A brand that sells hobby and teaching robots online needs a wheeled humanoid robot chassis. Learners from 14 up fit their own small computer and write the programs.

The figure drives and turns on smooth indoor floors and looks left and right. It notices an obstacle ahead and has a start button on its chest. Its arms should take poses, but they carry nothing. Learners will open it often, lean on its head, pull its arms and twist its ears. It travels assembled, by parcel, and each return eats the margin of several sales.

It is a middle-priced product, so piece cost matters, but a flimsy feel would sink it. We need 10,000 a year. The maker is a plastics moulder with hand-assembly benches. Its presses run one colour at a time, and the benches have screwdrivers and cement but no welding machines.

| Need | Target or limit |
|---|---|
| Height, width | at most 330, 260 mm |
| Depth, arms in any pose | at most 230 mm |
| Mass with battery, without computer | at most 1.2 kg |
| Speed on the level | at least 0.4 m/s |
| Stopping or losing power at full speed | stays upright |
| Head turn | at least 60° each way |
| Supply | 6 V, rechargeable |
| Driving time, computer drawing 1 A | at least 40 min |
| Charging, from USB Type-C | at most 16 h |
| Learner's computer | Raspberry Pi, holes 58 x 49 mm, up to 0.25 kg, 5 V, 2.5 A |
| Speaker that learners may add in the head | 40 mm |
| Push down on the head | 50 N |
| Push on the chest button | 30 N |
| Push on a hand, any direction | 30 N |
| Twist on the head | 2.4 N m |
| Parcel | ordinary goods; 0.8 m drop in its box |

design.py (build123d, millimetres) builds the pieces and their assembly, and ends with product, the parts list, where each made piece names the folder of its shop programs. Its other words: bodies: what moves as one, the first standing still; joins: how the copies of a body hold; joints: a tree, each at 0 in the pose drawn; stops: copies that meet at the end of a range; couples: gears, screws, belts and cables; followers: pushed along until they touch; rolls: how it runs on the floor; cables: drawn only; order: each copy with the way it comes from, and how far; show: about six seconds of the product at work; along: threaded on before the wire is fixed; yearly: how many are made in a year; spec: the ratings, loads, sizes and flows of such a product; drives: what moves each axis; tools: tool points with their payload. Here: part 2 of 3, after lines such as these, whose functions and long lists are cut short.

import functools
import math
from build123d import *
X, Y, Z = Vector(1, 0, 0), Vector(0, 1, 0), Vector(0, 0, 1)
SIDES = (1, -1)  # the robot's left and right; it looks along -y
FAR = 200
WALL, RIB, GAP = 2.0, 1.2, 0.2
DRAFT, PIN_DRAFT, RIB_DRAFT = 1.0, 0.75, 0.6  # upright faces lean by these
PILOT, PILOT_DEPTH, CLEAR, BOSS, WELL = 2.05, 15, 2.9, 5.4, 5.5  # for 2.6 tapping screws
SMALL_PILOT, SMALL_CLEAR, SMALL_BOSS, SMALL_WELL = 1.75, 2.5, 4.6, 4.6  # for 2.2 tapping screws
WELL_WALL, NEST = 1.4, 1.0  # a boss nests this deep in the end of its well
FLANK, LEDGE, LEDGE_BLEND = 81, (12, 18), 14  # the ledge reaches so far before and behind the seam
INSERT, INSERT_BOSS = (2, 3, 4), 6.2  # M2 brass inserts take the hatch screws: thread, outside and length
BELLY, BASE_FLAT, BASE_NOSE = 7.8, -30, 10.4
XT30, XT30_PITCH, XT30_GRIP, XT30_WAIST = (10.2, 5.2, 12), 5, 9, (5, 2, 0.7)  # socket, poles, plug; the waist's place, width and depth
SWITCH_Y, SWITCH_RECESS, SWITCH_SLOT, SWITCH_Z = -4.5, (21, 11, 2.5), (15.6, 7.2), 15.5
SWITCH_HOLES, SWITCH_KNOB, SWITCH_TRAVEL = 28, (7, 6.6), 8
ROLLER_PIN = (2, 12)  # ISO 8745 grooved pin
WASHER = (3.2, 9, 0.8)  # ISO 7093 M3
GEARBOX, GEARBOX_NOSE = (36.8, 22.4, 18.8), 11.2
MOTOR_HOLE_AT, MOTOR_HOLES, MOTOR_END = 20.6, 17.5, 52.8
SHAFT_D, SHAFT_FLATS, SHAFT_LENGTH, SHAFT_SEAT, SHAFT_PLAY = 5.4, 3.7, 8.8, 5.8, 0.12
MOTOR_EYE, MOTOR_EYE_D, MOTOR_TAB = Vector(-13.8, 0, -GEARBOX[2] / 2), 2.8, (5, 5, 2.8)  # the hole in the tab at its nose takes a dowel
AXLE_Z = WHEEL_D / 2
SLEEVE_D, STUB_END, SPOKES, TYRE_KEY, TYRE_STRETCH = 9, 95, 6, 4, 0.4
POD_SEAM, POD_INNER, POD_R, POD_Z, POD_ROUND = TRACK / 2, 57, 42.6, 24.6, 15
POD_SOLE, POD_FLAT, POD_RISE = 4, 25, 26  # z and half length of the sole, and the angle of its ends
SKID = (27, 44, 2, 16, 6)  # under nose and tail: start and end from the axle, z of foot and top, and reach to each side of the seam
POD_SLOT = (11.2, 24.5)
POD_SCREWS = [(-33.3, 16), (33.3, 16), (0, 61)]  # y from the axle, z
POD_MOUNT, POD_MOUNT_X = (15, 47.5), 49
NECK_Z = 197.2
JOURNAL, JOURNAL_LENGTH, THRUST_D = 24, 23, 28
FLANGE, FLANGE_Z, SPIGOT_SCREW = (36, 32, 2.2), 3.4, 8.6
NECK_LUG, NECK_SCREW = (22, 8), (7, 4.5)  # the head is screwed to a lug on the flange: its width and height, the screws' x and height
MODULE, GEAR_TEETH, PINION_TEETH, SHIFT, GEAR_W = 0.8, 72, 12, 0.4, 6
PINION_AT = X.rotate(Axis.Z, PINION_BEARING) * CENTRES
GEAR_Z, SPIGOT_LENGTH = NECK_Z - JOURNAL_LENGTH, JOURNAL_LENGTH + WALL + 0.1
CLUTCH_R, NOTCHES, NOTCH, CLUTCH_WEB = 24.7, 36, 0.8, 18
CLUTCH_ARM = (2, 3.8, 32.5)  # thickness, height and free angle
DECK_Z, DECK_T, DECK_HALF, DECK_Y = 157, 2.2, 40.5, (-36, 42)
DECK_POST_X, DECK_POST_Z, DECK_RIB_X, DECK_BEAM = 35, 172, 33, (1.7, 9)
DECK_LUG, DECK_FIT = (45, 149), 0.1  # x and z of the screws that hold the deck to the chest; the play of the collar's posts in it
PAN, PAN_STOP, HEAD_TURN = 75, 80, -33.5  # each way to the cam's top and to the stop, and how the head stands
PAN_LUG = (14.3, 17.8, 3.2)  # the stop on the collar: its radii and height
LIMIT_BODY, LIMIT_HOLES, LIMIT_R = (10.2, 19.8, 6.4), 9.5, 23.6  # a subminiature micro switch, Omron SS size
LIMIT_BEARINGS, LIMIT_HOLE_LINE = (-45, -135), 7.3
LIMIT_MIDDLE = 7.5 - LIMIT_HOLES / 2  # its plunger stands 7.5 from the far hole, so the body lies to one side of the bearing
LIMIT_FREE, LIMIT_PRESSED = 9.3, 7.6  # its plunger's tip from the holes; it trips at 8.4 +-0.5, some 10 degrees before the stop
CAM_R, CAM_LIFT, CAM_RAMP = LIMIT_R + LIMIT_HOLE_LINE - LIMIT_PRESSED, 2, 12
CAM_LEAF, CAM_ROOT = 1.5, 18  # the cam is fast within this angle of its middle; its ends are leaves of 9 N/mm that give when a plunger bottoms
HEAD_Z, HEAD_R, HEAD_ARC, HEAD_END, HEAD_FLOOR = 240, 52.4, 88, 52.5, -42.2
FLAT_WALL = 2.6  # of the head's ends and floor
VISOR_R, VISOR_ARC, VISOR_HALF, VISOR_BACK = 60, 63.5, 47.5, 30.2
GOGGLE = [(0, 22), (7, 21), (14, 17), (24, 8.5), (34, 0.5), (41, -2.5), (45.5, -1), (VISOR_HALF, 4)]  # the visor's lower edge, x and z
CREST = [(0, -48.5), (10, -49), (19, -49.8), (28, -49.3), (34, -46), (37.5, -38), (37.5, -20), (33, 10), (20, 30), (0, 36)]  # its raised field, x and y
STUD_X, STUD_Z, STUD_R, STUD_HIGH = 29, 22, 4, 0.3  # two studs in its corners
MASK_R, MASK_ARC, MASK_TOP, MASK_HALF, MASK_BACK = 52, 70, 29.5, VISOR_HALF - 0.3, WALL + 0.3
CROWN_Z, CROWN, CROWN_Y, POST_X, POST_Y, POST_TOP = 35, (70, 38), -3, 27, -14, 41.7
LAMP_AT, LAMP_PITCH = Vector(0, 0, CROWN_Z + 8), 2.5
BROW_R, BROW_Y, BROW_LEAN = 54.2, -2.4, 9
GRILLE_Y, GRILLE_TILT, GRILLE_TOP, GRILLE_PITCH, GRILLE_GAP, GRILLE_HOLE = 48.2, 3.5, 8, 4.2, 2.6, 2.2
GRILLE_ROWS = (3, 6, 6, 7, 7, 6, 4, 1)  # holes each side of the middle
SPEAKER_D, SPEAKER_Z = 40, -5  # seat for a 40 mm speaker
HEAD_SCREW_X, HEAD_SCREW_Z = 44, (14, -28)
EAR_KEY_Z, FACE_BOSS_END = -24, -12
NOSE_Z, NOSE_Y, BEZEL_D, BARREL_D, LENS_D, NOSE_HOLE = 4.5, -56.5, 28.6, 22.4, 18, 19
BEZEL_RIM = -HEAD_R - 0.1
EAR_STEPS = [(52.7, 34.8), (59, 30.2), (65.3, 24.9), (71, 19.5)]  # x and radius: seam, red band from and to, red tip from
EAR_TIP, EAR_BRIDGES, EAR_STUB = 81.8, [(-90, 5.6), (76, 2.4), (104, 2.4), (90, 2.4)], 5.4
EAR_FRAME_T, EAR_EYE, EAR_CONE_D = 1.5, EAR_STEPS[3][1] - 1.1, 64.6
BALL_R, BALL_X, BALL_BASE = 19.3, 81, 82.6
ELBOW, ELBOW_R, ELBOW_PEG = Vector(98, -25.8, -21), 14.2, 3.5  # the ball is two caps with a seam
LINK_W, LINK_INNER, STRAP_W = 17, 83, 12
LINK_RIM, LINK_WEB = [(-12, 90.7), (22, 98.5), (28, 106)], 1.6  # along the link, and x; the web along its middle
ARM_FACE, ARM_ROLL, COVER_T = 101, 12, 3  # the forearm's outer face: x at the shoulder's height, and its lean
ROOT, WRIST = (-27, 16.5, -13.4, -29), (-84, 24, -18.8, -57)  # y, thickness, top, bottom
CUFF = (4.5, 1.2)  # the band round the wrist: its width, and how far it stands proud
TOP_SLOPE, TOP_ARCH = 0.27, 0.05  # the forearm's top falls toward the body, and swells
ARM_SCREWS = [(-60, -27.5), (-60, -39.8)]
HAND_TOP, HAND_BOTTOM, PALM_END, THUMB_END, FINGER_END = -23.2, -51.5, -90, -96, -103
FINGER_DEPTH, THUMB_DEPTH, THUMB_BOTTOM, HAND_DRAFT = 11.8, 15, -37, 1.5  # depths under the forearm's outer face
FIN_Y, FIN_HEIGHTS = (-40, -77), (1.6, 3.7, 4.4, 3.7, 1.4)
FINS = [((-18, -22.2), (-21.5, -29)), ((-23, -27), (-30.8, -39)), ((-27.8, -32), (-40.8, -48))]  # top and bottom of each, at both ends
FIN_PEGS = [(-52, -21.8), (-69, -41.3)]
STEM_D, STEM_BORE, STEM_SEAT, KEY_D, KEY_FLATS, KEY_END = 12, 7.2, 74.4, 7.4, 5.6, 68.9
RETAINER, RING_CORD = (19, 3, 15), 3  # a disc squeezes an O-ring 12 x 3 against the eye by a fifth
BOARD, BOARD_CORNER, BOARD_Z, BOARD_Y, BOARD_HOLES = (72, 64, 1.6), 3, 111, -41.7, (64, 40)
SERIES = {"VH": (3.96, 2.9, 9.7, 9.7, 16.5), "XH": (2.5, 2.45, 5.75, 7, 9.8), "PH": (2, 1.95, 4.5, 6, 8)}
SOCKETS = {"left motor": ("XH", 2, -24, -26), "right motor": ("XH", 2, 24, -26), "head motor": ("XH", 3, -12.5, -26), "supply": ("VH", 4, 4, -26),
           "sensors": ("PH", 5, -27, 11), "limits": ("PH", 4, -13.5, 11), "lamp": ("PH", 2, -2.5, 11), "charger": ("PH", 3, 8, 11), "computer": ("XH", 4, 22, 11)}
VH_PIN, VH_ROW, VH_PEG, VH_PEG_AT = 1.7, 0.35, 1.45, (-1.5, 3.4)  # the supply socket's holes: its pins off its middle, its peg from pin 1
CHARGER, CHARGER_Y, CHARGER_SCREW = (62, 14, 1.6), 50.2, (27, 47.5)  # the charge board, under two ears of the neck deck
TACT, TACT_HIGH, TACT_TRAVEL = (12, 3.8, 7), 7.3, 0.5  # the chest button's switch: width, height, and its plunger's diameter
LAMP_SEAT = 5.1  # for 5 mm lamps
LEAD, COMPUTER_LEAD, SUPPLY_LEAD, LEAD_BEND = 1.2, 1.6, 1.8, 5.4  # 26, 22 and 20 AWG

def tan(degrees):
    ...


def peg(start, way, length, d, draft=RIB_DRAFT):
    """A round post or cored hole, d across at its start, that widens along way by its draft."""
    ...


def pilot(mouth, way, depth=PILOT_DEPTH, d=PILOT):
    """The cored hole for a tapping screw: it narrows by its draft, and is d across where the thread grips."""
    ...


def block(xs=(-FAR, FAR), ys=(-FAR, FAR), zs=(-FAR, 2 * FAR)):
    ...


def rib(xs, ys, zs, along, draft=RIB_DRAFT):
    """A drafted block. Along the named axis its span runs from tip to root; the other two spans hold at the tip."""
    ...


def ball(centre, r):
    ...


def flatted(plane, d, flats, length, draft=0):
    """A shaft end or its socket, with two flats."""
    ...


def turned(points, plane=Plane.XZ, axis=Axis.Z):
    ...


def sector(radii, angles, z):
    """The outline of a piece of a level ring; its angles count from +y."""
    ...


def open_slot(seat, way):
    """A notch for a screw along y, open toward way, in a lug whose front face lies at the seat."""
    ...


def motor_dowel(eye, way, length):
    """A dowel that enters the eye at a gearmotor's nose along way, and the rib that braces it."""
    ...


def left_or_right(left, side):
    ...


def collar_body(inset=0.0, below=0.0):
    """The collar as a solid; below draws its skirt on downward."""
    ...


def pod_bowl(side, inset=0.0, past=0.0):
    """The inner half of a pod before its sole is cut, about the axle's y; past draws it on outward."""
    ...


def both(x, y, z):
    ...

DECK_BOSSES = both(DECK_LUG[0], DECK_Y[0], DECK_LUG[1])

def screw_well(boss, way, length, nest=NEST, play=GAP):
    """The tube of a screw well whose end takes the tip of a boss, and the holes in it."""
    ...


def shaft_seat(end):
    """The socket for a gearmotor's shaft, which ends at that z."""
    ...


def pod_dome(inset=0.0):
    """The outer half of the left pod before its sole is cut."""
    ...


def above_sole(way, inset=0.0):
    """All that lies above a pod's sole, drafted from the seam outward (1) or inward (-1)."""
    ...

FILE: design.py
def wheel_slot(way):
    return rib((POD_SEAM + way * POD_SLOT[0], POD_SEAM - 6 * way), (-POD_SLOT[1], POD_SLOT[1]), (-5, POD_SOLE + 6), "x")


def pod_skids(way, inset=0.0, past=1.0):
    """The skids of a pod's outer (1) or inner (-1) half, which catch the robot when it pitches; with an inset, the hollows in them."""
    start, end, foot, top, reach = SKID
    xs = (POD_SEAM - way * (past + inset), POD_SEAM + way * (reach - inset))
    return [rib(xs, (s * (start + inset), s * (end - inset)), (foot + inset, top - inset), "x", -DRAFT) for s in SIDES]


POD_PLANE = Plane.YZ.offset(POD_SEAM)
POD_MEETS = [Vector(POD_SEAM, y, z) for y, z in POD_SCREWS]
POD_MOUNTS = [Vector(POD_MOUNT_X, s * POD_MOUNT[0], POD_MOUNT[1]) for s in SIDES]


def pod_webs(way, width):
    """Webs that tie the screw bosses to the pod's rim."""
    span = (POD_SEAM + way * 1.5, POD_SEAM + way * 30)
    return [rib(span, (y - width / 2, y + width / 2), (z, z + 15) if y == 0 else (0, z), "x") for y, z in POD_SCREWS]


def make_pod_outer():
    wells = [screw_well(p + X * NEST, X, 30) for p in POD_MEETS]
    socket = Vector(STUB_END - 5.5, 0, AXLE_Z)
    with BuildPart() as room:
        add(pod_dome(WALL))
        add(above_sole(1, WALL), mode=Mode.INTERSECT)
        add(pod_skids(1, WALL))
        add([peg(p - X * 4, X, 34, WELL + 2 * WELL_WALL) for p in POD_MEETS] + pod_webs(1, 4), mode=Mode.SUBTRACT)
        with BuildPart(mode=Mode.SUBTRACT):  # the wheel's outer bearing
            add(peg(socket, X, 15, SLEEVE_D + 3.4))
            add(peg(socket, X, 15, SLEEVE_D + 0.45, -RIB_DRAFT), mode=Mode.SUBTRACT)
    with BuildPart() as pod:
        add(pod_dome())
        add(above_sole(1), mode=Mode.INTERSECT)
        add(pod_skids(1))
        add(room.part, mode=Mode.SUBTRACT)
        split(bisect_by=POD_PLANE, keep=Keep.TOP)
        add([wheel_slot(1)] + [hole for tube, holes in wells for hole in holes], mode=Mode.SUBTRACT)
    return pod.part


def make_pod_inner():
    """The hub passes through it with room all round: the wheel runs in the gearmotor and in the outer half only."""
    wells = [screw_well(p, X, POD_INNER - POD_MOUNT_X + NEST + 1.5) for p in POD_MOUNTS]
    with BuildPart() as room:
        add(pod_bowl(1, WALL, 2))
        add(above_sole(-1, WALL), mode=Mode.INTERSECT)
        add(pod_skids(-1, WALL))
        add([peg(p + X * NEST, -X, 30, BOSS) for p in POD_MEETS] + pod_webs(-1, RIB), mode=Mode.SUBTRACT)
    with BuildPart() as pod:
        add(pod_bowl(1))
        add(above_sole(-1), mode=Mode.INTERSECT)
        add(pod_skids(-1, past=0))
        add([peg(p + X * NEST, -X, NEST, BOSS) for p in POD_MEETS])
        add(room.part, mode=Mode.SUBTRACT)
        add([tube for tube, holes in wells])
        add([wheel_slot(-1), peg((POD_INNER - 1, 0, AXLE_Z), X, 8, SLEEVE_D + 2)] + [hole for tube, holes in wells for hole in holes], mode=Mode.SUBTRACT)
        add([pilot(p + X * NEST, -X) for p in POD_MEETS], mode=Mode.SUBTRACT)
    return pod.part


# ================================================================ neck
DECK_POSTS = both(DECK_POST_X, 0, DECK_POST_Z)
DECK_TOP = DECK_Z + DECK_T
PAN_MOTOR_BOSSES = [PINION_AT + Vector(MOTOR_HOLE_AT, s * MOTOR_HOLES / 2, DECK_Z) for s in SIDES]
CHARGER_BOSSES = both(*CHARGER_SCREW, DECK_Z)
LIMIT_PLACES = [Rot(0, 0, bearing) * Pos(LIMIT_R, 0, DECK_TOP) for bearing in LIMIT_BEARINGS]
LIMIT_HOLE_AT = [Vector(LIMIT_HOLE_LINE, LIMIT_MIDDLE + s * LIMIT_HOLES / 2, 0) for s in SIDES]


def make_collar():
    sleeve = Vector(0, 0, GEAR_Z + 0.3)
    with BuildPart() as collar:
        add(collar_body())
        add(collar_body(WALL, 1), mode=Mode.SUBTRACT)
        add(peg(sleeve, Z, NECK_Z - sleeve.Z - 1, JOURNAL + 3.2))
        with BuildPart():
            add([peg(p, Z, 30, BOSS) for p in DECK_POSTS])
            add([rib((s * JOURNAL / 2, s * 50), (-RIB / 2, RIB / 2), (NECK_Z - 10, NECK_Z), "z") for s in SIDES])
            add([rib((-RIB / 2, RIB / 2), (s * JOURNAL / 2, s * 50), (NECK_Z - 10, NECK_Z), "z") for s in SIDES])
            add(collar_body(WALL / 2, 10), mode=Mode.INTERSECT)
        add([peg((0, 0, NECK_Z), -Z, 30, JOURNAL + GAP, -RIB_DRAFT)] + [pilot(p, Z) for p in DECK_POSTS], mode=Mode.SUBTRACT)
        add(peg((0, 0, NECK_Z - 0.4), Z, 1, JOURNAL + 0.15, 45), mode=Mode.SUBTRACT)
        with BuildSketch(Plane.XY.offset(NECK_Z - 0.5)):  # the floor of the head's front meets this lug at both ends of the turn
            Circle(PAN_LUG[1])
            Circle(PAN_LUG[0], mode=Mode.SUBTRACT)
            Polygon((0, 0), (JOURNAL / tan(PAN_STOP), JOURNAL), (-JOURNAL / tan(PAN_STOP), JOURNAL), align=None, mode=Mode.INTERSECT)
        extrude(amount=PAN_LUG[2] + 0.5, taper=RIB_DRAFT)
    return collar.part


SPIGOT_BOSSES = both(SPIGOT_SCREW, 0, -SPIGOT_LENGTH)
NECK_SEATS = both(NECK_SCREW[0], -FLANGE[1] / 2, FLANGE_Z + FLANGE[2] + NECK_SCREW[1])


def make_spigot():
    """About the middle of its thrust face."""
    top, bore = FLANGE_Z + FLANGE[2], JOURNAL - 2 * WALL
    with BuildPart() as spigot:
        with BuildSketch(Plane.XY.offset(FLANGE_Z)):
            RectangleRounded(*FLANGE[:2], 3)
        extrude(amount=FLANGE[2])
        add([peg((0, 0, 0), Z, FLANGE_Z, THRUST_D), peg((0, 0, 0), -Z, SPIGOT_LENGTH, JOURNAL, -RIB_DRAFT)])
        chamfer(spigot.edges().sort_by(Axis.Z)[0], 0.4)
        add([peg((0, 0, WALL), -Z, 30, bore, -RIB_DRAFT), peg((0, 0, WALL), Z, top, THRUST_D - 2 * WALL)], mode=Mode.SUBTRACT)
        add([peg(p + Z * 8, -Z, 8, BOSS - 0.2) for p in SPIGOT_BOSSES])
        add([peg(p, Z, 9, PILOT, 0) for p in SPIGOT_BOSSES], mode=Mode.SUBTRACT)
        add(rib((-NECK_LUG[0] / 2, NECK_LUG[0] / 2), (0.09 - FLANGE[1] / 2, WALL - 0.04 - FLANGE[1] / 2), (top + NECK_LUG[1], top), "z"))
        add([tool for p in NECK_SEATS for tool in open_slot(p, Z)], mode=Mode.SUBTRACT)
    return spigot.part


def gear_face(teeth, shift, backlash=0.1):
    """Involute teeth of 20 degrees, the first on +x."""
    pitch = MODULE * teeth / 2
    base, tip, root = pitch * math.cos(math.radians(20)), pitch + MODULE * (1 + shift - 0.1 * (shift > 0)), pitch - MODULE * (1.25 - shift)

    def involute(r):
        return math.sqrt(max((r / base) ** 2 - 1, 0)) - math.acos(min(base / r, 1))

    def spot(r, k, flank):
        half = (MODULE * (math.pi / 2 + 2 * shift * tan(20)) - backlash) / (2 * pitch) + involute(pitch) - involute(r)
        return X.rotate(Axis.Z, 360 * k / teeth + flank * math.degrees(half)) * r

    start, edges = max(base, root), []
    for k in range(teeth):
        for flank in (-1, 1):
            edges.append(Edge.make_three_point_arc(*(spot(r, k, flank) for r in (start, (start + tip) / 2, tip))))
            edges += [Edge.make_line(spot(root, k, flank), spot(start, k, flank))] if start > root else []
        edges += [Edge.make_line(spot(tip, k, -1), spot(tip, k, 1)), Edge.make_line(spot(root, k, 1), spot(root, k + 1, -1))]
    return Face(Wire(edges))


def notch(inward):
    """The square corner that is a notch of the gear or a nub of the clutch, on +x, drawn on inward by so much."""
    tip, half = CLUTCH_R + NOTCH, NOTCH + 0.4
    return [(tip, 0.1), (tip - half, half + 0.1), (CLUTCH_R - inward, half + 0.1), (CLUTCH_R - inward, -half - 0.1), (tip - half, -half - 0.1), (tip, -0.1)]


def make_neck_gear():
    """About the middle of its top face. It is free on the spigot, and turns it through the clutch."""
    with BuildPart() as gear:
        extrude(gear_face(GEAR_TEETH, -SHIFT), GEAR_W, dir=-Z)
        with BuildSketch(Plane.XY.offset(-WALL)):
            Circle(CLUTCH_R)
            with PolarLocations(0, NOTCHES):
                Polygon(*notch(1), align=None)
        extrude(amount=-GEAR_W, mode=Mode.SUBTRACT)
        bore = JOURNAL - 2 * JOURNAL_LENGTH * tan(RIB_DRAFT) + GAP
        add([peg((0, 0, 0), -Z, WALL, bore, 0), peg((0, 0, -0.4), Z, 1, bore, 45)], mode=Mode.SUBTRACT)
    return gear.part


def cam_outline(z, more):
    """The cam's wall at one height, thicker by more on each side: an arc about +y with a ramp at each end."""
    flat = 90 - LIMIT_BEARINGS[0] - PAN
    sides = []
    for r in (CAM_R + more, CAM_R - CAM_LEAF - more):
        ramp = [Y.rotate(Axis.Z, s * (flat + CAM_RAMP + 3 * more)) * (r - CAM_LIFT) + Z * z for s in SIDES]
        sides.append([ramp[0], *(Y.rotate(Axis.Z, s * flat) * r + Z * z for s in (1, 0, -1)), ramp[1]])
    edges = [edge for p in sides for edge in (Edge.make_line(*p[:2]), Edge.make_three_point_arc(*p[1:4]), Edge.make_line(*p[3:]))]
    return Wire(edges + [Edge.make_line(sides[0][k], sides[1][k]) for k in (0, -1)])


def make_neck_clutch():
    """About the end of the spigot. The cam lies toward +y, the arms' root toward -y."""
    thick, high, free = CLUTCH_ARM
    rim, foot = CLUTCH_R - GAP, DECK_TOP + 1 - NECK_Z + SPIGOT_LENGTH
    with BuildPart() as clutch:
        add(peg((0, 0, 0), -Z, WALL, 2 * CLUTCH_WEB, 0))
        for radius, angles in ((rim - 1, (90 + free, 270 - free)), (CAM_R - 0.5, (-CAM_ROOT, CAM_ROOT))):
            extrude(Face(sector((CLUTCH_WEB - 1, radius), angles, 0)), WALL, dir=-Z)
        add(Solid.make_loft([sector((rim - thick - more, rim + more), (85 - 3 * more, 275 + 3 * more), z) for z, more in ((-high, -0.02), (0, 0.02))], ruled=True))
        with BuildSketch(), PolarLocations(0, 2):
            Polygon(*notch(1), align=None)
        extrude(amount=-high)
        add(Solid.make_loft([cam_outline(foot, 0), cam_outline(0, 0.125)], ruled=True))
        with BuildSketch():  # two pilots that enter the spigot between its bosses
            Circle(JOURNAL / 2 - WALL - 0.4)
            Circle(JOURNAL / 2 - WALL - 2, mode=Mode.SUBTRACT)
            Rectangle(2 * SPIGOT_SCREW - BOSS, JOURNAL, mode=Mode.INTERSECT)
        extrude(amount=WALL)
        add([peg((0, 0, 1), -Z, 5, 10, 0)] + [peg((p.X, 0, 1), -Z, 5, CLEAR, 0) for p in SPIGOT_BOSSES], mode=Mode.SUBTRACT)
    return clutch.part


def make_pinion():
    """About the end of the motor's shaft."""
    teeth_from = GEAR_Z - GEAR_W - 0.5 - DECK_Z - SHAFT_LENGTH
    with BuildPart() as pinion:
        extrude(Pos(0, 0, teeth_from) * gear_face(PINION_TEETH, SHIFT), GEAR_W + 1, dir=Z)
        add(peg((0, 0, -SHAFT_SEAT), Z, SHAFT_SEAT + teeth_from, 8))
        add(shaft_seat(0), mode=Mode.SUBTRACT)
        add([peg((0, 0, 0), Z, 3, SMALL_CLEAR, 0), peg((0, 0, WALL), Z, 10, SMALL_WELL)], mode=Mode.SUBTRACT)
    return pinion.part


def deck_well(post):
    """A hollow stand-off on the deck that takes the tip of one of the collar's posts."""
    return screw_well(post, -Z, post.Z + NEST - DECK_Z, play=DECK_FIT)


def make_neck_deck():
    with BuildPart() as deck:
        with BuildSketch(Plane.XY.offset(DECK_Z)):
            with Locations((0, sum(DECK_Y) / 2)):
                RectangleRounded(2 * DECK_HALF, DECK_Y[1] - DECK_Y[0], 1)
            Circle(5, mode=Mode.SUBTRACT)  # the head's leads
            with Locations((PINION_AT.X, PINION_AT.Y)):
                Circle(4.5, mode=Mode.SUBTRACT)
            with Locations([(p.X, p.Y - 4) for p in CHARGER_BOSSES]):  # ears for the charge board
                SlotCenterToCenter(8, BOSS + 1.6, rotation=90)
        extrude(amount=DECK_T)
        add(motor_dowel(PINION_AT + Z * DECK_Z + MOTOR_EYE, -Z, 1 - MOTOR_EYE.Z))
        for s, p in zip(SIDES, DECK_BOSSES):  # lugs on the chest, each braced by a web
            add(rib((s * (DECK_HALF - 2), p.X + s * 4), (p.Y + 0.09, p.Y + WALL - 0.04), (p.Z - 4, p.Z + 4.2), "z"))
            add(rib((s * (DECK_HALF - 2.4), s * (DECK_HALF - 0.6)), (p.Y + 0.5, p.Y + 12), (p.Z - 3, DECK_Z + 1), "z"))
            add(block((s * (DECK_HALF - 2.1), s * DECK_HALF), (p.Y, p.Y + WALL + 0.05), (p.Z + 4.2, DECK_TOP)))
            add(open_slot(p, -Z), mode=Mode.SUBTRACT)
        add([peg(p + Z * 7, -Z, 6, BOSS, DRAFT) for p in CHARGER_BOSSES])
        add([pilot(p, Z, 7) for p in CHARGER_BOSSES], mode=Mode.SUBTRACT)
        add([deck_well(p)[0] for p in DECK_POSTS] + [peg(p + Z * 8.5, -Z, 8, BOSS, DRAFT) for p in PAN_MOTOR_BOSSES])
        add([rib((s * (DECK_HALF - DECK_BEAM[0] - 0.5), s * (DECK_HALF - 0.5)), (DECK_Y[0] + 4, DECK_Y[1] - 4), (DECK_TOP + DECK_BEAM[1], DECK_Z + 1), "z") for s in SIDES])
        for place in LIMIT_PLACES:
            add([place * peg(LIMIT_HOLE_AT[0] + Z * 4, -Z, 5, 2.15, DRAFT), place * peg(LIMIT_HOLE_AT[1] - Z * 7.5, Z, 6.5, SMALL_BOSS, DRAFT)])
            add(place * pilot(LIMIT_HOLE_AT[1], -Z, 8, SMALL_PILOT), mode=Mode.SUBTRACT)
        add([hole for p in DECK_POSTS for hole in deck_well(p)[1]] + [pilot(p, Z, 7.2) for p in PAN_MOTOR_BOSSES], mode=Mode.SUBTRACT)
    return deck.part


# ================================================================ head, about its centre
@functools.cache
def lemon(radius, arc, inset=0.0, half=56):
    """An arc turned about the ears' axis; the turn starts and ends underneath."""
    end = radius - arc + math.sqrt((arc - inset) ** 2 - half ** 2)
    with BuildPart() as body:
        with BuildSketch(Plane.XZ):
            with BuildLine():
                ThreePointArc((-half, -end), (0, inset - radius), (half, -end))
                Polyline((half, -end), (half, 0), (-half, 0), (-half, -end))
            make_face()
        revolve(axis=Axis.X)
    return body.part


@functools.cache
def skull(side, inset=0.0):
    """The front (-1) or rear (1) half of the head as a solid, with its flat ends and floor. It runs on past the seam."""
    past, flat = 0.5 + inset / 4, inset * FLAT_WALL / WALL
    with BuildPart() as half:
        add(lemon(HEAD_R, HEAD_ARC, inset))
        if side > 0:
            grille = Plane(origin=(0, GRILLE_Y - inset, SPEAKER_Z), z_dir=Y.rotate(Axis.X, -GRILLE_TILT))
            split(bisect_by=grille, keep=Keep.BOTTOM)
            brow_top = VISOR_BACK - GAP + past
            add(peg((0, BROW_Y, brow_top), -Z, 25, 2 * (BROW_R - inset + past * tan(BROW_LEAN)), -BROW_LEAN) & block((-VISOR_HALF, VISOR_HALF), (10, FAR)))
        add(rib((flat - HEAD_END, HEAD_END - flat), (0, side * 70), (HEAD_FLOOR + flat, 70), "y", -RIB_DRAFT)
            + block((flat - HEAD_END, HEAD_END - flat), (0, -side * past), (HEAD_FLOOR + flat, 70)), mode=Mode.INTERSECT)
    return half.part


def goggle(ys, more=0.0, half=VISOR_HALF):
    """All that lies above the visor's lower edge, between two y."""
    edge = [(x * (half + more) / VISOR_HALF, z - more) for x, z in GOGGLE]
    with BuildPart() as above:
        with BuildSketch(Plane.XZ.offset(-max(ys))):
            with BuildLine():
                rim = Spline(*[(-x, z) for x, z in edge[:0:-1]], *edge)
                Polyline(rim @ 1, (edge[-1][0], 80), (-edge[-1][0], 80), rim @ 0)
            make_face()
        extrude(amount=max(ys) - min(ys))
    return above.part


def under_visor(side, more=GAP):
    """The top of a head shell, which is open under the visor."""
    return block((-VISOR_HALF - more, VISOR_HALF + more), (-3 * side, side * 70), (VISOR_BACK - more, 80))


HEAD_BOSSES = [p for z in HEAD_SCREW_Z for p in both(HEAD_SCREW_X, 0, z)]
NECK_BOSSES = [p + Z * (NECK_Z - HEAD_Z) for p in NECK_SEATS]


def head_fittings(side):
    """Hooks that take the spigot's flange, and webs from the screw bosses to the ends and the underside of the head."""
    flange_top, ys = NECK_Z - HEAD_Z + FLANGE_Z + FLANGE[2], (0, side * 50)
    hooks = [rib((s * (FLANGE[0] / 2 + 0.22), s * (FLANGE[0] / 2 + 1.8)), ys, (HEAD_FLOOR - 5, flange_top + 1.7), "y") for s in SIDES]
    hooks += [rib((s * (THRUST_D / 2 - 2), s * (FLANGE[0] / 2 + 1)), ys, (flange_top + 0.22, flange_top + 1.8), "y") for s in SIDES]
    webs = [rib((p.X, p.X * 1.3), (side * 3, side * 50), (p.Z - 0.7, p.Z + 0.7), "y") for p in HEAD_BOSSES]
    return hooks + webs + [rib((p.X - 0.7, p.X + 0.7), (side * 3, side * 50), (HEAD_FLOOR, p.Z), "y") for p in HEAD_BOSSES[2:]]


def head_openings(side):
    """For the ears' stubs and keys, and for the neck; the rear half leaves room for the collar's lug."""
    ears = [peg((s * (HEAD_END - 4), 0, z), s * X, 6, d + 0.25, 0) for s in SIDES for z, d in ((0, EAR_STUB), (EAR_KEY_Z, 3))]
    return ears + [peg((0, 0, HEAD_FLOOR - 1), Z, 4, 2 * (PAN_LUG[1] + 0.3) if side > 0 else THRUST_D + 0.3, 0)]


def make_head_front():
    with BuildPart() as room:
        add(skull(-1, WALL))
        add([peg(p, -Y, 50, BOSS, PIN_DRAFT) for p in HEAD_BOSSES] + [peg(p, -Y, 30, BOSS) for p in NECK_BOSSES] + head_fittings(-1), mode=Mode.SUBTRACT)
    with BuildPart() as shell:
        add(skull(-1))
        add(room.part, mode=Mode.SUBTRACT)
        split(bisect_by=Plane.XZ, keep=Keep.TOP)
        add([peg(p + Y * NEST, -Y, NEST, BOSS - 0.02) for p in HEAD_BOSSES[2:]])
        add(goggle((-70, FACE_BOSS_END), GAP), mode=Mode.SUBTRACT)
        add(under_visor(-1), mode=Mode.SUBTRACT)
        add(head_openings(-1) + [peg((0, -40, NOSE_Z), -Y, 20, NOSE_HOLE + 0.1, 0)], mode=Mode.SUBTRACT)
        add([pilot(p + Y * NEST, -Y, 11 if p.Z > 0 else PILOT_DEPTH) for p in HEAD_BOSSES] + [pilot(p, -Y, 19) for p in NECK_BOSSES], mode=Mode.SUBTRACT)
    return shell.part


def head_wells():
    """The upper two clamp the lugs of the face mask."""
    return [screw_well(p + Y * WALL, Y, 50, 0) if p.Z > 0 else screw_well(p + Y * NEST, Y, 50) for p in HEAD_BOSSES]


def make_head_rear():
    with BuildPart() as room:
        add(skull(1, WALL))
        add([tube for tube, holes in head_wells()] + head_fittings(1), mode=Mode.SUBTRACT)
        for angle in (-35, 35, 145, 215):  # four posts centre a speaker
            add(peg(X.rotate(Axis.Y, angle + 90) * (SPEAKER_D / 2 + 1.1) + Vector(0, GRILLE_Y - 9, SPEAKER_Z), Y, 15, 2), mode=Mode.SUBTRACT)
    with BuildPart() as shell:
        add(skull(1))
        add(room.part, mode=Mode.SUBTRACT)
        split(bisect_by=Plane.XZ, keep=Keep.BOTTOM)
        add([under_visor(1)] + head_openings(1), mode=Mode.SUBTRACT)
        add([hole for tube, holes in head_wells() for hole in holes], mode=Mode.SUBTRACT)
        with BuildSketch(Plane.XZ.offset(-38)):
            with Locations([(s * (GRILLE_GAP + k * GRILLE_PITCH), GRILLE_TOP - row * GRILLE_PITCH) for row, count in enumerate(GRILLE_ROWS) for k in range(count) for s in SIDES]):
                Circle(GRILLE_HOLE / 2)
        extrude(amount=-20, mode=Mode.SUBTRACT)
    return shell.part


POSTS = both(POST_X, POST_Y, POST_TOP)


def visor_field():
    return goggle((-70, 0)) + block((-VISOR_HALF, VISOR_HALF), (0, 70), (VISOR_BACK, 80))


def make_visor():
    with BuildPart() as room:
        add(lemon(VISOR_R, VISOR_ARC, WALL + 0.3, 50))
        add([peg(p, Z, 20, 7) for p in POSTS], mode=Mode.SUBTRACT)
    with BuildPart() as crest:
        with BuildSketch(Plane.XY.offset(10)):
            with BuildLine():
                Spline(*CREST, *[(-x, y) for x, y in CREST[-2:0:-1]], periodic=True)
            make_face()
        extrude(amount=60)
        add(lemon(VISOR_R, VISOR_ARC, 0, 50), mode=Mode.INTERSECT)
    with BuildPart() as visor:
        add(lemon(VISOR_R, VISOR_ARC, 0.5, 50))
        add(crest.part)
        sunk = VISOR_ARC + STUD_HIGH - STUD_R
        radius = VISOR_R - VISOR_ARC + math.sqrt(sunk ** 2 - STUD_X ** 2)
        add([ball(p, STUD_R) for p in both(STUD_X, -math.sqrt(radius ** 2 - STUD_Z ** 2), STUD_Z)])
        add(room.part, mode=Mode.SUBTRACT)
        add(visor_field(), mode=Mode.INTERSECT)
        add([peg(p, Z, 7.8, PILOT + 0.05, 0) for p in POSTS], mode=Mode.SUBTRACT)
    return visor.part


def mask_body(inset=0.0):
    with BuildPart() as body:
        add(lemon(MASK_R, MASK_ARC, inset, 50))
        add(block(ys=(-70, MASK_BACK + inset), zs=(-20, MASK_TOP - inset)), mode=Mode.INTERSECT)
    return body.part


def mask_width(less=0.0):
    """The room between the mask's drafted side edges."""
    half = MASK_HALF - 0.5 - less
    return rib((-half, half), (-70, 10), (CROWN_Z + 2, -5), "z")


def make_face_mask():
    with BuildPart() as mask:
        add(mask_body())
        add(mask_body(WALL), mode=Mode.SUBTRACT)
        add(goggle((-70, 10), 0, MASK_HALF + GAP) & mask_width(), mode=Mode.INTERSECT)
        for s, p in zip(SIDES, HEAD_BOSSES):  # lugs
            add(rib((s * (HEAD_SCREW_X - 5), s * (MASK_HALF - 0.8)), (0.05, WALL - 0.05), (p.Z - 3.5, MASK_TOP - 1), "z"))
            add(peg(p - Y, Y, 5, CLEAR, 0), mode=Mode.SUBTRACT)
        add([peg((p.X, p.Y, CROWN_Z), -Z, CROWN_Z - MASK_TOP + 1, BOSS + 0.4) for p in POSTS])
        add([peg((p.X, p.Y, MASK_TOP - WALL), Z, 10, CLEAR - 0.1, DRAFT) for p in POSTS], mode=Mode.SUBTRACT)
        with Locations(both(LAMP_PITCH / 2, 0, MASK_TOP + 0.5)):  # two slots pinch the lamp's leads, so that the head's turning spares its legs
            add(rib((0.05 - LEAD / 2, LEAD / 2 - 0.05), (-LEAD / 2, 5), (-WALL - 1, 0), "z"), mode=Mode.SUBTRACT)
    return mask.part


def make_crown_plate():
    with BuildPart() as plate:
        with BuildSketch(Plane.XY.offset(CROWN_Z)), Locations((0, CROWN_Y)):
            RectangleRounded(*CROWN, 9)
        extrude(amount=WALL)
        add([peg(p, -Z, POST_TOP - CROWN_Z - 1, BOSS, DRAFT) for p in POSTS] + [peg(LAMP_AT + Z * 4, -Z, 11, 7.6)])
        add([peg(p, -Z, 8, CLEAR + 0.1, -DRAFT) for p in POSTS], mode=Mode.SUBTRACT)
        add([peg(LAMP_AT + Z, Z, 5, LAMP_SEAT, 0), peg(LAMP_AT + Z, -Z, 12, 5.9)], mode=Mode.SUBTRACT)
    return plate.part

def make_bezel():
    """About the lens's axis."""
    face, r, barrel, stem = -HEAD_R - 0.6, BEZEL_D / 2, BARREL_D / 2, NOSE_HOLE / 2
    with BuildPart() as bezel:
        add(turned([(0, NOSE_Y), (barrel - 0.5, NOSE_Y), (barrel, NOSE_Y + 0.5), (barrel + 0.1, face - 0.8), (r, BEZEL_RIM), (r - 0.2, -46), (0, -46)], Plane.XY, Axis.Y))
        add(Pos(0, 0, -NOSE_Z) * lemon(HEAD_R, HEAD_ARC, -0.03), mode=Mode.SUBTRACT)
        add(peg((0, -47, 0), -Y, 7, 2 * stem - 0.15))
        add([peg((0, NOSE_Y + 2.3, 0), -Y, 5, LENS_D + 0.1, 0), peg((0, face + 0.6, 0), Y, 10, 2 * stem - 3.6), peg((0, -40, 0), -Y, 20, 8, 0)], mode=Mode.SUBTRACT)
    return bezel.part


def make_lens():
    r = LENS_D / 2
    with BuildPart() as lens:
        with BuildSketch(Plane.XZ):
            with BuildLine():
                eye = TangentArc((0, 2.1), (r / 2, 1.5), tangent=(1, 0))
                Polyline(eye @ 1, (r - 2, 1.5), (r - 1.5, 1.9), (r, 1.9), (r, 0), (0, 0), eye @ 0)
            make_face()
        revolve(axis=Axis.Z)
    return lens.part


@functools.cache
def ear_body(inset=0.0, start=EAR_STEPS[0][0], end=EAR_STEPS[3][0]):
    """The ear's cone between two x, inset under the frame's face."""
    with BuildPart() as body:
        with BuildSketch(Plane.XZ):
            with BuildLine():
                face = Edge.make_three_point_arc(EAR_STEPS[0], EAR_STEPS[2], EAR_STEPS[3])
                centre, radius = face.arc_center, face.radius - inset
                a, b, c = ((x, -centre.Y - math.sqrt(radius ** 2 - (x - centre.X) ** 2)) for x in (start, (start + end) / 2, end))
                ThreePointArc(a, b, c)
                Polyline(c, (end, 0), (start, 0), a)
            make_face()
        revolve(axis=Axis.X)
    return body.part


def make_ear_frame():
    (seam, _), (_, outer), (_, inner), (tip, _) = EAR_STEPS
    with BuildPart() as frame:
        add(ear_body())
        add([ear_body(EAR_FRAME_T, seam - 1, tip - 1), peg((tip + 1, 0, 0), -X, 5, 2 * EAR_EYE, 0)], mode=Mode.SUBTRACT)
        with BuildSketch(Plane.YZ.offset(seam + 1)):  # the band's windows
            Circle(outer)
            Circle(inner - 0.6, mode=Mode.SUBTRACT)
            for angle, width in EAR_BRIDGES:
                Rectangle(40, width, angle, align=(Align.MIN, Align.CENTER), mode=Mode.SUBTRACT)
        extrude(amount=20, mode=Mode.SUBTRACT)
    return frame.part


@functools.cache
def ear_lens(inset=0.0):
    """The red cone as a solid: it lines the frame, and its tip comes through."""
    seam, tip, eye = EAR_STEPS[0][0], EAR_STEPS[3][0], EAR_EYE - 0.1 - inset
    with BuildPart() as body:
        add(ear_body(EAR_FRAME_T + 0.03 + inset, seam - inset, tip - 1.1 - inset))
        with BuildSketch(Plane.XZ):
            with BuildLine():
                dome = Spline((tip + 0.3 - inset / 2, -eye), (77 - inset * 0.8, inset * 0.6 - 11.3), (EAR_TIP - inset, 0), tangents=[(0.66, 0.75), (0, 1)], tangent_scalars=(1, 0.8))
                Polyline(dome @ 1, (seam + 5, 0), (seam + 5, -eye - 0.15), dome @ 0)
            make_face()
        revolve(axis=Axis.X)
    return body.part


EAR_SEAT = X * (HEAD_END - FLAT_WALL - 0.15)


def make_ear_cone():
    stub = EAR_SEAT
    with BuildPart() as room:
        add(ear_lens(1.6))
        add([peg(stub, X, 35, EAR_STUB - 0.1), peg(stub + Z * EAR_KEY_Z, X, 20, 3)], mode=Mode.SUBTRACT)
        add([rib((EAR_STEPS[0][0] + 0.5, EAR_TIP), (-a, a), (-b, b), "x") for a, b in ((0.5, 6), (6, 0.5))], mode=Mode.SUBTRACT)  # they brace the stub
    with BuildPart() as cone:
        add(ear_lens())
        add([peg(stub, X, FLAT_WALL + 1, EAR_STUB - 0.1), peg(stub + Z * EAR_KEY_Z, X, FLAT_WALL + 1, 3)])
        add(peg(stub, X, 40, EAR_CONE_D, 0), mode=Mode.INTERSECT)
        add([room.part, pilot(stub, X, d=PILOT + 0.05)], mode=Mode.SUBTRACT)
    return cone.part


# ================================================================ arms: the left one, about the shoulder's axis at x = 0
LINK_WAY = Vector(0, ELBOW.Y, ELBOW.Z).normalized()
LINK_LENGTH = math.hypot(ELBOW.Y, ELBOW.Z)
LINK_ACROSS = LINK_WAY.cross(X)


def on_face(y, z, depth=0.0):
    """The point that lies so deep under the forearm's outer face."""
    return Vector(ARM_FACE - z * tan(ARM_ROLL) - depth, y, z)


def face_plane(depth):
    return Plane(origin=on_face(0, 0, depth), x_dir=Y, z_dir=X.rotate(Axis.Y, -ARM_ROLL))


def arm_section(y, outer, inner, top, bottom, corner, slope=TOP_SLOPE, arch=0.0):
    """A leaning four-sided section between two depths; its top falls toward the body by slope."""
    a, b, c, d = on_face(y, top - slope * outer, outer), on_face(y, bottom + 0.02 * outer, outer), on_face(y, bottom + 0.02 * inner, inner), on_face(y, top - slope * inner, inner)
    crown = Edge.make_three_point_arc(d, (a + d) / 2 + Z * arch * (inner - outer), a) if arch else Edge.make_line(d, a)
    outline = Wire([Edge.make_line(a, b), Edge.make_line(b, c), Edge.make_line(c, d), crown])
    return outline.fillet_2d(corner, outline.vertices()) if corner else outline


@functools.cache
def forearm(inset=0.0, level=False):
    """The forearm as a solid; level leaves out the fall of its top."""
    ends = []
    for share in (inset / (ROOT[0] - WRIST[0]), 1.05):
        y, thick, top, bottom = (a + (b - a) * share for a, b in zip(ROOT, WRIST))
        ends.append(arm_section(y, inset, thick - inset, top - inset * 0.85, bottom + inset * 1.15, 3 - inset, *((0.02, 0) if level else (TOP_SLOPE, TOP_ARCH))))
    with BuildPart() as body:
        add(Solid.make_loft(ends, ruled=True))
        split(bisect_by=Plane(origin=(ARM_FACE + 5, WRIST[0] + inset, 0), z_dir=Y.rotate(Axis.Z, -DRAFT)), keep=Keep.TOP)
    return body.part


@functools.cache
def cuff(draft):
    """The band round the wrist, as a solid. It narrows toward the body by its draft."""
    with BuildPart() as band:
        add(forearm(-CUFF[1]))
        split(bisect_by=Plane(origin=(ARM_FACE + 5, WRIST[0] - 0.3, 0), z_dir=Y.rotate(Axis.Z, -draft)), keep=Keep.TOP)
        split(bisect_by=Plane(origin=(ARM_FACE + 5, WRIST[0] + CUFF[0], 0), z_dir=Y.rotate(Axis.Z, draft)), keep=Keep.BOTTOM)
    return band.part


def over_link(lift=0.0):
    """All that lies outside the upper arm's rim."""
    with BuildPart() as outside:
        with BuildSketch(Plane(origin=(0, 0, 0), x_dir=LINK_WAY, z_dir=LINK_ACROSS)):
            Polygon(*[(s, x + lift) for s, x in LINK_RIM], (LINK_RIM[-1][0], 130), (LINK_RIM[0][0], 130), align=None)
        extrude(amount=LINK_W, both=True)
    return outside.part


@functools.cache
def link(inset=0.0, floor=True):
    """The upper arm, from shoulder to elbow, before its rim is cut."""
    with BuildPart() as body:
        with BuildSketch(Plane(origin=X * 110, x_dir=LINK_WAY, z_dir=-X)):
            SlotCenterPoint((LINK_LENGTH / 2, 0), (LINK_LENGTH, 0), LINK_W + 0.5 - 2 * inset)
        extrude(amount=40, taper=DRAFT)
        if floor:
            split(bisect_by=Plane(origin=X * (LINK_INNER + inset), z_dir=X - LINK_WAY * 0.15), keep=Keep.TOP)
            fillet(body.faces().sort_by(Axis.X)[0].edges(), 3.2 - inset)
    return body.part


def hand_section(y, more=0.0, outer=COVER_T + 0.1, inner=WRIST[1] - 3, bottom=HAND_BOTTOM, corner=1.2):
    return arm_section(y, outer - more, inner + more, HAND_TOP + more * 0.8, bottom - more, corner + more if corner + more > 0.3 else 0)


ARM_MEETS = [on_face(y, z, 9) for y, z in ARM_SCREWS]


def arm_well(meet):
    return [peg(meet - X * 1.6, -X, 30, SMALL_WELL), peg(meet + X, -X, 4, SMALL_CLEAR, 0)]


def elbow_socket():
    return peg(ELBOW - X * 12, X, 24, ELBOW_PEG, PIN_DRAFT)


@functools.cache
def left_arm():
    with BuildPart() as room:
        add([forearm(WALL), link(2.9)])
        add([peg(p, -X, 30, SMALL_WELL + 2.4) for p in ARM_MEETS] + [peg(ELBOW + X * 2, -X, 20, 6.6), peg((LINK_RIM[0][1] + 0.3, 0, 0), -X, 20, STEM_D + 0.5)], mode=Mode.SUBTRACT)
        web = rib((ELBOW.X - 0.5, 80), (STEM_BORE / 2 + 1, LINK_LENGTH), (-LINK_WEB / 2, LINK_WEB / 2), "x")
        add(Plane(origin=(0, 0, 0), x_dir=X, z_dir=-LINK_ACROSS).location * web, mode=Mode.SUBTRACT)
        stops = [rib((on_face(0, z, 4).X, 70), (WRIST[0] + WALL + 1.9, WRIST[0] + WALL + 3), (z, z + up * 8), "x") for z, up in ((HAND_TOP - 6, 1), (HAND_BOTTOM + 2, -1))]
        add(stops, mode=Mode.SUBTRACT)  # behind the hand's flange
    with BuildPart() as arm:
        add([forearm(), cuff(DRAFT), link()])
        split(bisect_by=face_plane(COVER_T), keep=Keep.BOTTOM)
        add([peg((FLANK + 0.1, 0, 0), X, 4.6, LINK_W - 1.6, DRAFT), peg((STEM_SEAT, 0, 0), X, FLANK + 1 - STEM_SEAT, STEM_D - 0.1, PIN_DRAFT)])
        add(flatted(Plane.YZ.offset(KEY_END), KEY_D - 0.2, KEY_FLATS - 0.2, STEM_SEAT - KEY_END, PIN_DRAFT))
        add([room.part, over_link()], mode=Mode.SUBTRACT)
        add([peg((STEM_SEAT + WALL, 0, 0), X, 20, STEM_BORE, PIN_DRAFT), peg((KEY_END, 0, 0), X, 8, CLEAR - 0.1), elbow_socket()], mode=Mode.SUBTRACT)
        add([hole for p in ARM_MEETS for hole in arm_well(p)], mode=Mode.SUBTRACT)
        add(wrist_opening(), mode=Mode.SUBTRACT)
    return arm.part


def wrist_opening():
    return Solid.make_loft([hand_section(y, 0.15, outer=0) for y in (WRIST[0] + WALL + 0.8, WRIST[0] - 2)], ruled=True)


def make_arm(side):
    return left_or_right(left_arm(), side)


def make_forearm_cover(side):
    with BuildPart() as cover:
        add([forearm(), cuff(-DRAFT)])
        add(forearm(WALL), mode=Mode.SUBTRACT)
        split(bisect_by=face_plane(COVER_T), keep=Keep.TOP)
        add([peg(p, X, 8, SMALL_BOSS) for p in ARM_MEETS])
        add([peg(p, X, 7.3, SMALL_PILOT, 0) for p in ARM_MEETS] + [peg(on_face(y, z, 4), X, 8, 3.1, 0) for y, z in FIN_PEGS] + [elbow_socket()], mode=Mode.SUBTRACT)
    return left_or_right(cover.part, side)


def make_fin_plate(side):
    """Three swelling fins on a thin web, for the forearm's outer face."""
    def fin(spans, heights, length=1.0):
        sections = []
        for k, height in enumerate(heights):
            share = length * k / (len(heights) - 1)
            y, top, bottom = (a + (b - a) * share for a, b in zip((FIN_Y[0], *spans[0]), (FIN_Y[1], *spans[1])))
            lean = 0.2 * height
            outline = Wire.make_polygon([on_face(y, top - 0.1, 0.5), on_face(y, bottom + 0.1, 0.5), on_face(y, bottom + 0.1 + lean, -height), on_face(y, top - 0.1 - lean, -height)])
            sections.append(outline.fillet_2d(0.45 * height, outline.vertices().sort_by_distance(on_face(y, (top + bottom) / 2, -50))[:2]))
        return Solid.make_loft(sections)

    with BuildPart() as plate:
        add([fin(spans, FIN_HEIGHTS) for spans in FINS])
        add(fin([(FINS[0][k][0] - 2, FINS[2][k][1] + 2) for k in (0, 1)], (1, 1), 0.55))
        split(bisect_by=face_plane(0), keep=Keep.TOP)
        add([peg(on_face(y, z, 2.6), X, 3.6, 3, 0) for y, z in FIN_PEGS])
    return left_or_right(plate.part, side)


HAND_FLANGE = WRIST[0] + WALL + 0.55


def hand_block(start, end, inset=0.0, **part):
    """A length of the hand that narrows toward the finger's tip."""
    return Solid.make_loft([hand_section(y, -inset - (HAND_FLANGE - y) * tan(HAND_DRAFT), **part) for y in (start, end + inset)], ruled=True)


def hand_pockets(wall):
    """The hollows of palm, finger and thumb."""
    parts = ((PALM_END, 0, {}), (FINGER_END, 0.1, dict(inner=FINGER_DEPTH)), (THUMB_END, 0.1, dict(outer=THUMB_DEPTH, bottom=THUMB_BOTTOM)))
    return [hand_block(HAND_FLANGE + 2, end, wall + more, **part) for end, more, part in parts]


def make_hand(side):
    flange = HAND_FLANGE
    with BuildPart() as hand:
        add(hand_block(flange, FINGER_END))
        fillet(hand.faces().sort_by(Axis.Y)[0].edges(), 0.5)
        ends = []
        for y in (PALM_END, FINGER_END - 1):  # the gap between finger and thumb, and under the thumb
            more = (flange - y) * tan(HAND_DRAFT)
            finger, thumb, under = FINGER_DEPTH - more, THUMB_DEPTH + more, THUMB_BOTTOM + more
            ends.append(Wire.make_polygon([on_face(y, z, depth) for depth, z in ((finger, 0), (thumb, 0), (thumb, under), (30, under), (30, -70), (finger, -70))]))
        add(Solid.make_loft(ends, ruled=True), mode=Mode.SUBTRACT)
        add(face_plane(THUMB_DEPTH - 1).location * block(xs=(THUMB_END, -FAR), zs=(0, -FAR)), mode=Mode.SUBTRACT)
        add(Solid.make_loft([arm_section(y, COVER_T + 0.1, WRIST[1] - 2.9, HAND_TOP + 1.9, HAND_BOTTOM - 1.2, 1.4) for y in (flange, flange + 1.2)], ruled=True))
        add(hand_pockets(1.7), mode=Mode.SUBTRACT)
    return left_or_right(hand.part, side)


def strap(inset=0.0):
    """The band that runs from the shoulder ball down the upper arm."""
    sections = []
    for s, top in ((-6, 98), (1, 100.8), (8, 102.3), (16, 103), (24, 103)):
        plane = Plane(origin=LINK_WAY * s, x_dir=LINK_ACROSS, z_dir=LINK_WAY)
        half, up = STRAP_W / 2 - inset, plane.y_dir.X
        outline = Wire.make_polygon([plane.from_local_coords((a, up * x)) for a, x in ((-half - 0.3, 84), (half + 0.3, 84), (half, top - inset), (-half, top - inset))])
        sections.append(outline.fillet_2d(3.5 - inset, outline.vertices().sort_by(Axis.X)[2:]))
    return Solid.make_loft(sections)


def link_room(more=0.0):
    """What the blue caps leave free for the upper arm, open toward the body."""
    return link(-GAP - more, False) - over_link(0.1 + more)


def make_shoulder_cap(side):
    centre = Vector(BALL_X, 0, 0)
    with BuildPart() as cap:
        add([ball(centre, BALL_R), strap()])
        add([ball(centre, BALL_R - WALL), ball(ELBOW, ELBOW_R + GAP), link_room(), block(xs=(0, BALL_BASE))], mode=Mode.SUBTRACT)
        with BuildPart(mode=Mode.SUBTRACT):  # the strap is hollow between the peg and the elbow
            with BuildSketch(Plane.YZ.offset(90)):
                Circle(LINK_LENGTH - ELBOW_R - 1.5)
                Circle(STEM_D / 2 + 1, mode=Mode.SUBTRACT)
            extrude(amount=20)
            add(strap(WALL), mode=Mode.INTERSECT)
        add(peg((85, 0, 0), X, 13.5, STEM_BORE + 0.1, PIN_DRAFT))
        add(peg((85, 0, 0), X, 13, STEM_BORE - 3, -PIN_DRAFT), mode=Mode.SUBTRACT)
    return left_or_right(cap.part, side)


def elbow_room(way, more=0.0):
    """What an elbow cap leaves free for the arm, open toward the other cap."""
    if way < 0:
        return [link(-GAP - more), forearm(-GAP - more)]
    return [link_room(more) - face_plane(COVER_T - 0.1 - more).location * block(zs=(0, FAR)), forearm(-GAP - more, True)]


def make_elbow_cap(side, way):
    """The outer (1) or inner (-1) half of the elbow ball."""
    with BuildPart() as cap:
        add(ball(ELBOW, ELBOW_R))
        add([ball(ELBOW, ELBOW_R - 1.8), block(xs=(ELBOW.X + way * 0.05, ELBOW.X - way * 20))] + elbow_room(way), mode=Mode.SUBTRACT)
        add(peg(ELBOW - X * 3, X, ELBOW_R + 2, ELBOW_PEG + 0.15, PIN_DRAFT) if way > 0 else peg(ELBOW - X * (ELBOW_R - 1), X, 9, ELBOW_PEG, 0))
    return left_or_right(cap.part, side)


def make_shoulder_retainer():
    """About the shoulder's axis, z outward from the stem's seat."""
    key = STEM_SEAT - KEY_END
    with BuildPart() as retainer:
        with BuildSketch():
            Circle(RETAINER[0] / 2)
        extrude(amount=-RETAINER[1])
        add([peg((0, 0, -key - 1.8), Z, key, KEY_D + 3.2), peg((0, 0, -RETAINER[2]), Z, RETAINER[2] - key, BOSS + 0.4)])
        add([flatted(Plane.XY.offset(-key - 0.1), KEY_D + 0.1, KEY_FLATS + 0.1, key + 1), pilot((0, 0, -key), -Z, RETAINER[2] - key)], mode=Mode.SUBTRACT)
    return retainer.part


# ================================================================ boards, parts up, about the middle of their undersides
CHARGER_HOLES = [(p.X, p.Y - CHARGER_Y) for p in CHARGER_BOSSES]


def make_charge_board():
    with BuildPart() as board:
        with BuildSketch():
            RectangleRounded(*CHARGER[:2], BOARD_CORNER)
            with Locations(CHARGER_HOLES):
                Circle(CLEAR / 2, mode=Mode.SUBTRACT)
        extrude(amount=CHARGER[2])
    return board.part


def make_board():
    series, ways, x, y = SOCKETS["supply"]
    pitch = SERIES[series][0]
    with BuildPart() as board:
        with BuildSketch():
            RectangleRounded(*BOARD[:2], BOARD_CORNER)
            with GridLocations(*BOARD_HOLES, 2, 2):
                Circle(CLEAR / 2, mode=Mode.SUBTRACT)
            with Locations((x, y + VH_ROW)), GridLocations(pitch, 0, ways, 1):
                Circle(VH_PIN / 2, mode=Mode.SUBTRACT)
            with Locations((x - pitch * (ways - 1) / 2, y + VH_ROW)), Locations(VH_PEG_AT):
                Circle(VH_PEG / 2, mode=Mode.SUBTRACT)
        extrude(amount=BOARD[2])
    return board.part


# ================================================================ bought parts
def make_screw(d, length, tapping=True):
    """A pan-head screw with a cross recess: for plastics, or ISO 7045."""
    head, high, tip, point = (k * d for k in ((1.9, 0.83, 0.1, 0.8) if tapping else (2, 0.8, 0.38, 0.12)))
    with BuildPart() as screw:
        add(turned([(0, -length), (tip, -length), (d / 2, point - length), (d / 2, 0), (head / 2, 0), (head / 2, 0.55 * high), (0.33 * head, high), (0, high)]))
        with BuildSketch(Plane.XY.offset(high)):
            Rectangle(0.55 * head, 0.13 * head)
            Rectangle(0.13 * head, 0.55 * head)
        extrude(amount=-0.55 * high, mode=Mode.SUBTRACT)
    return screw.part


def make_washer():
    with BuildPart() as washer:
        Cylinder(WASHER[1] / 2, WASHER[2], align=(Align.CENTER, Align.CENTER, Align.MIN))
        Hole(WASHER[0] / 2)
    return washer.part


def make_insert():
    with BuildPart() as insert:
        Cylinder(INSERT[1] / 2, INSERT[2], align=(Align.CENTER, Align.CENTER, Align.MAX))
        Hole(INSERT[0] / 2)
    return insert.part


def make_friction_ring():
    with BuildPart() as ring:
        Torus((STEM_D + RING_CORD) / 2, RING_CORD / 2)
    return ring.part


def make_pin():
    # The ridges beside its three grooves are 2.15 across and bite into the turret; they aren't drawn
    with BuildPart() as pin:
        Cylinder(ROLLER_PIN[0] / 2, ROLLER_PIN[1], align=(Align.CENTER, Align.CENTER, Align.MIN))
        chamfer(pin.edges().filter_by(GeomType.CIRCLE), 0.2)
    return pin.part


LAMP_LEGS = [Vector(s * LAMP_PITCH / 2, 0, -4) for s in SIDES]


def make_lamp():
    """The 5 mm package of an LED or a phototransistor."""
    with BuildPart() as lamp:
        add([peg((0, 0, 0), Z, 1, 5.8, 0), peg((0, 0, 1), Z, 5.1, 5, 0), Solid.make_sphere(2.5, Plane.XY.offset(6.1), 0, 90)])
        add([block((p.X - 0.25, p.X + 0.25), (-0.25, 0.25), (p.Z, 0)) for p in LAMP_LEGS])
    return lamp.part


MOTOR_TAGS = [Vector(MOTOR_END + 3, s * 4, -GEARBOX[2] / 2) for s in SIDES]


def make_gearmotor_case():
    """About the shaft where it leaves the case; the motor lies toward +x."""
    length, width, thick = GEARBOX
    with BuildPart() as case:
        with BuildSketch():
            with Locations((length / 2 - GEARBOX_NOSE, 0)):
                Rectangle(length, width)
            fillet(vertices().sort_by(Axis.X)[:2], 4.5)
            with Locations([(MOTOR_HOLE_AT, s * MOTOR_HOLES / 2) for s in SIDES]):
                Circle(1.5, mode=Mode.SUBTRACT)
        extrude(amount=-thick)
        middle = Plane(origin=(length - GEARBOX_NOSE, 0, -thick / 2), x_dir=Y, z_dir=X)
        add([flatted(middle, width, 17.4, 11), flatted(middle, 20, 15, MOTOR_END - 2 - middle.origin.X), peg((MOTOR_END - 2, 0, -thick / 2), X, 2, 6, 0)])
        add([block((MOTOR_END - 2, p.X), (p.Y - 0.2, p.Y + 0.2), (p.Z - 1, p.Z + 1)) for p in MOTOR_TAGS])
        add(block((-GEARBOX_NOSE - MOTOR_TAB[0], -GEARBOX_NOSE), (-MOTOR_TAB[1] / 2, MOTOR_TAB[1] / 2), [MOTOR_EYE.Z + s * MOTOR_TAB[2] / 2 for s in SIDES]))
        add(peg((MOTOR_EYE.X, 0, 0), -Z, thick, MOTOR_EYE_D, 0), mode=Mode.SUBTRACT)
        add([peg((0, 0, 0), -Z, thick - 1.5, 7.1, 0), peg((0, 0, -2), -Z, 3.2, 18.4, 0)], mode=Mode.SUBTRACT)
    return case.part


def make_gearmotor_shaft():
    with BuildPart() as shaft:
        add([peg((0, 0, 0), -Z, GEARBOX[2] - 1.6, 7, 0), peg((0, 0, -2.1), -Z, 3, 18, 0), peg((0, 0, 0), Z, 1.2, SHAFT_D, 0)])
        add(flatted(Plane.XY, SHAFT_D, SHAFT_FLATS, SHAFT_LENGTH))
        add(peg((0, 0, SHAFT_LENGTH), -Z, 7.5, SMALL_PILOT, 0), mode=Mode.SUBTRACT)
    return shaft.part


LIMIT_TAGS = [Vector(LIMIT_BODY[0] + 3.3, LIMIT_MIDDLE + y, LIMIT_BODY[2] / 2) for y in (-8, 0.7, 8)]  # common, normally open, normally closed
PLUNGER_TIP, PLUNGER_TRAVEL = LIMIT_HOLE_LINE - LIMIT_FREE, 1.9


def make_limit_switch():
    """Lying on its side, about the place where its plunger leaves it; the plunger points along -x."""
    depth, length, thick = LIMIT_BODY
    with BuildPart() as switch:
        add(block((0, depth), (LIMIT_MIDDLE - length / 2, LIMIT_MIDDLE + length / 2), (0, thick)))
        add([block((depth, p.X), (p.Y - 0.25, p.Y + 0.25), (p.Z - 1, p.Z + 1)) for p in LIMIT_TAGS])
        add([peg(p, Z, thick, 2.35, 0) for p in LIMIT_HOLE_AT], mode=Mode.SUBTRACT)
        add([block((0, 1), (-1.05, 1.05), (1.65, thick - 1.65)), block((1, 2 + PLUNGER_TRAVEL), (-1.85, 1.85), (1.65, thick - 1.65))], mode=Mode.SUBTRACT)
    return switch.part


def make_limit_plunger():
    with BuildPart() as plunger:
        with BuildSketch(Plane.XY.offset(1.7)):
            with Locations((PLUNGER_TIP + 1, 0)):
                Circle(1)
                Rectangle(-PLUNGER_TIP, 2, align=(Align.MIN, Align.CENTER))
            with Locations((1.5, 0)):
                Rectangle(1, 3.6)
        extrude(amount=LIMIT_BODY[2] - 3.4)
    return plunger.part


SWITCH_TAGS = [Vector(x, 0, 12) for x in (-7, 0, 7)]


def make_slide_switch():
    """About the middle of its mounting plate's underside."""
    run = (SWITCH_TRAVEL + SWITCH_KNOB[0]) / 2
    with BuildPart() as switch:
        with BuildSketch():
            RectangleRounded(SWITCH_HOLES + 6, 11, 2)
            with GridLocations(SWITCH_HOLES, 0, 2, 1):
                Circle(SMALL_CLEAR / 2, mode=Mode.SUBTRACT)
        extrude(amount=0.8)
        add([block((-11, 11), (-5.5, 5.5), (0.8, 8.5))] + [block((p.X - 1, p.X + 1), (-0.25, 0.25), (8.5, p.Z)) for p in SWITCH_TAGS])
        add([block((-run, run), (-3.4, 3.4), (0, 1)), block((-run, run), (-4.6, 4.6), (0.8, 4))], mode=Mode.SUBTRACT)
    return switch.part


def make_switch_knob():
    a, b = (v / 2 for v in SWITCH_KNOB)
    with BuildPart() as knob:
        add([block((-a, a), (-b, b), (BELLY + 0.7 - SWITCH_Z, 1)), block((-a, a), (-4.5, 4.5), (0.85, 3.95))])
        chamfer(knob.faces().sort_by(Axis.Z)[0].edges(), 0.4)
    return knob.part


def make_tact_switch():
    width, high, plunger = TACT
    with BuildPart() as switch:
        add(block((-width / 2, width / 2), (-width / 2, width / 2), (0, high)))
        add([peg((0, 0, high), -Z, 1, plunger + 0.1, 0), peg((0, 0, high - 0.6), -Z, 1 + TACT_TRAVEL, plunger + 2.1, 0)], mode=Mode.SUBTRACT)
    return switch.part


def make_tact_plunger():
    width, high, plunger = TACT
    with BuildPart() as piece:
        add([peg((0, 0, high - 1.6), Z, 1, plunger + 2, 0), peg((0, 0, TACT_HIGH), -Z, TACT_HIGH - high + 1, plunger, 0)])
    return piece.part


def socket_size(series, ways):
    """Half the length and half the width of a JST socket, its height, and that with its plug."""
    pitch, end, width, high, mated = SERIES[series]
    return pitch * (ways - 1) / 2 + end, width / 2, high, mated


@functools.cache
def make_socket(series, ways):
    a, b, high, _ = socket_size(series, ways)
    with BuildPart() as socket:
        add(block((-a, a), (-b, b), (0, high)))
        add([block((0.8 - a, a - 0.8), (0.8 - b, b - 0.8), (2, high)), block((-0.7, 0.7), (-b, 0), (3, high))], mode=Mode.SUBTRACT)
    return socket.part


@functools.cache
def make_plug(series, ways):
    a, b, _, high = socket_size(series, ways)
    a, b = a - 0.8, b - 0.78
    with BuildPart() as plug:
        add([block((-a, a), (-b, b), (2, high)), block((-0.6, 0.6), (-b - 0.7, 0), (3.5, high)), block((-a - 0.7, a + 0.7), (-b, b), (high - 1, high))])
    return plug.part


def xt30_body(less, start, end):
    """The keyed outline of an XT30: square at its plus pole, toward -x, and chamfered at its minus pole."""
    with BuildPart() as body:
        with BuildSketch(Plane.XY.offset(start)):
            Rectangle(XT30[0] - 2 * less, XT30[1] - 2 * less)
            chamfer(vertices().sort_by(Axis.X)[2:], 1.3 - less / 2)
        extrude(amount=end - start)
    return body.part


def make_battery_socket():
    (width, _, length), (waist, wide, deep) = XT30, XT30_WAIST
    with BuildPart() as socket:
        add(xt30_body(0, 0, length))
        add([block((s * (width / 2 - deep), s * width), zs=(waist, waist + wide)) for s in SIDES] + [xt30_body(0.7, waist + wide + 0.5, length)], mode=Mode.SUBTRACT)
    return socket.part
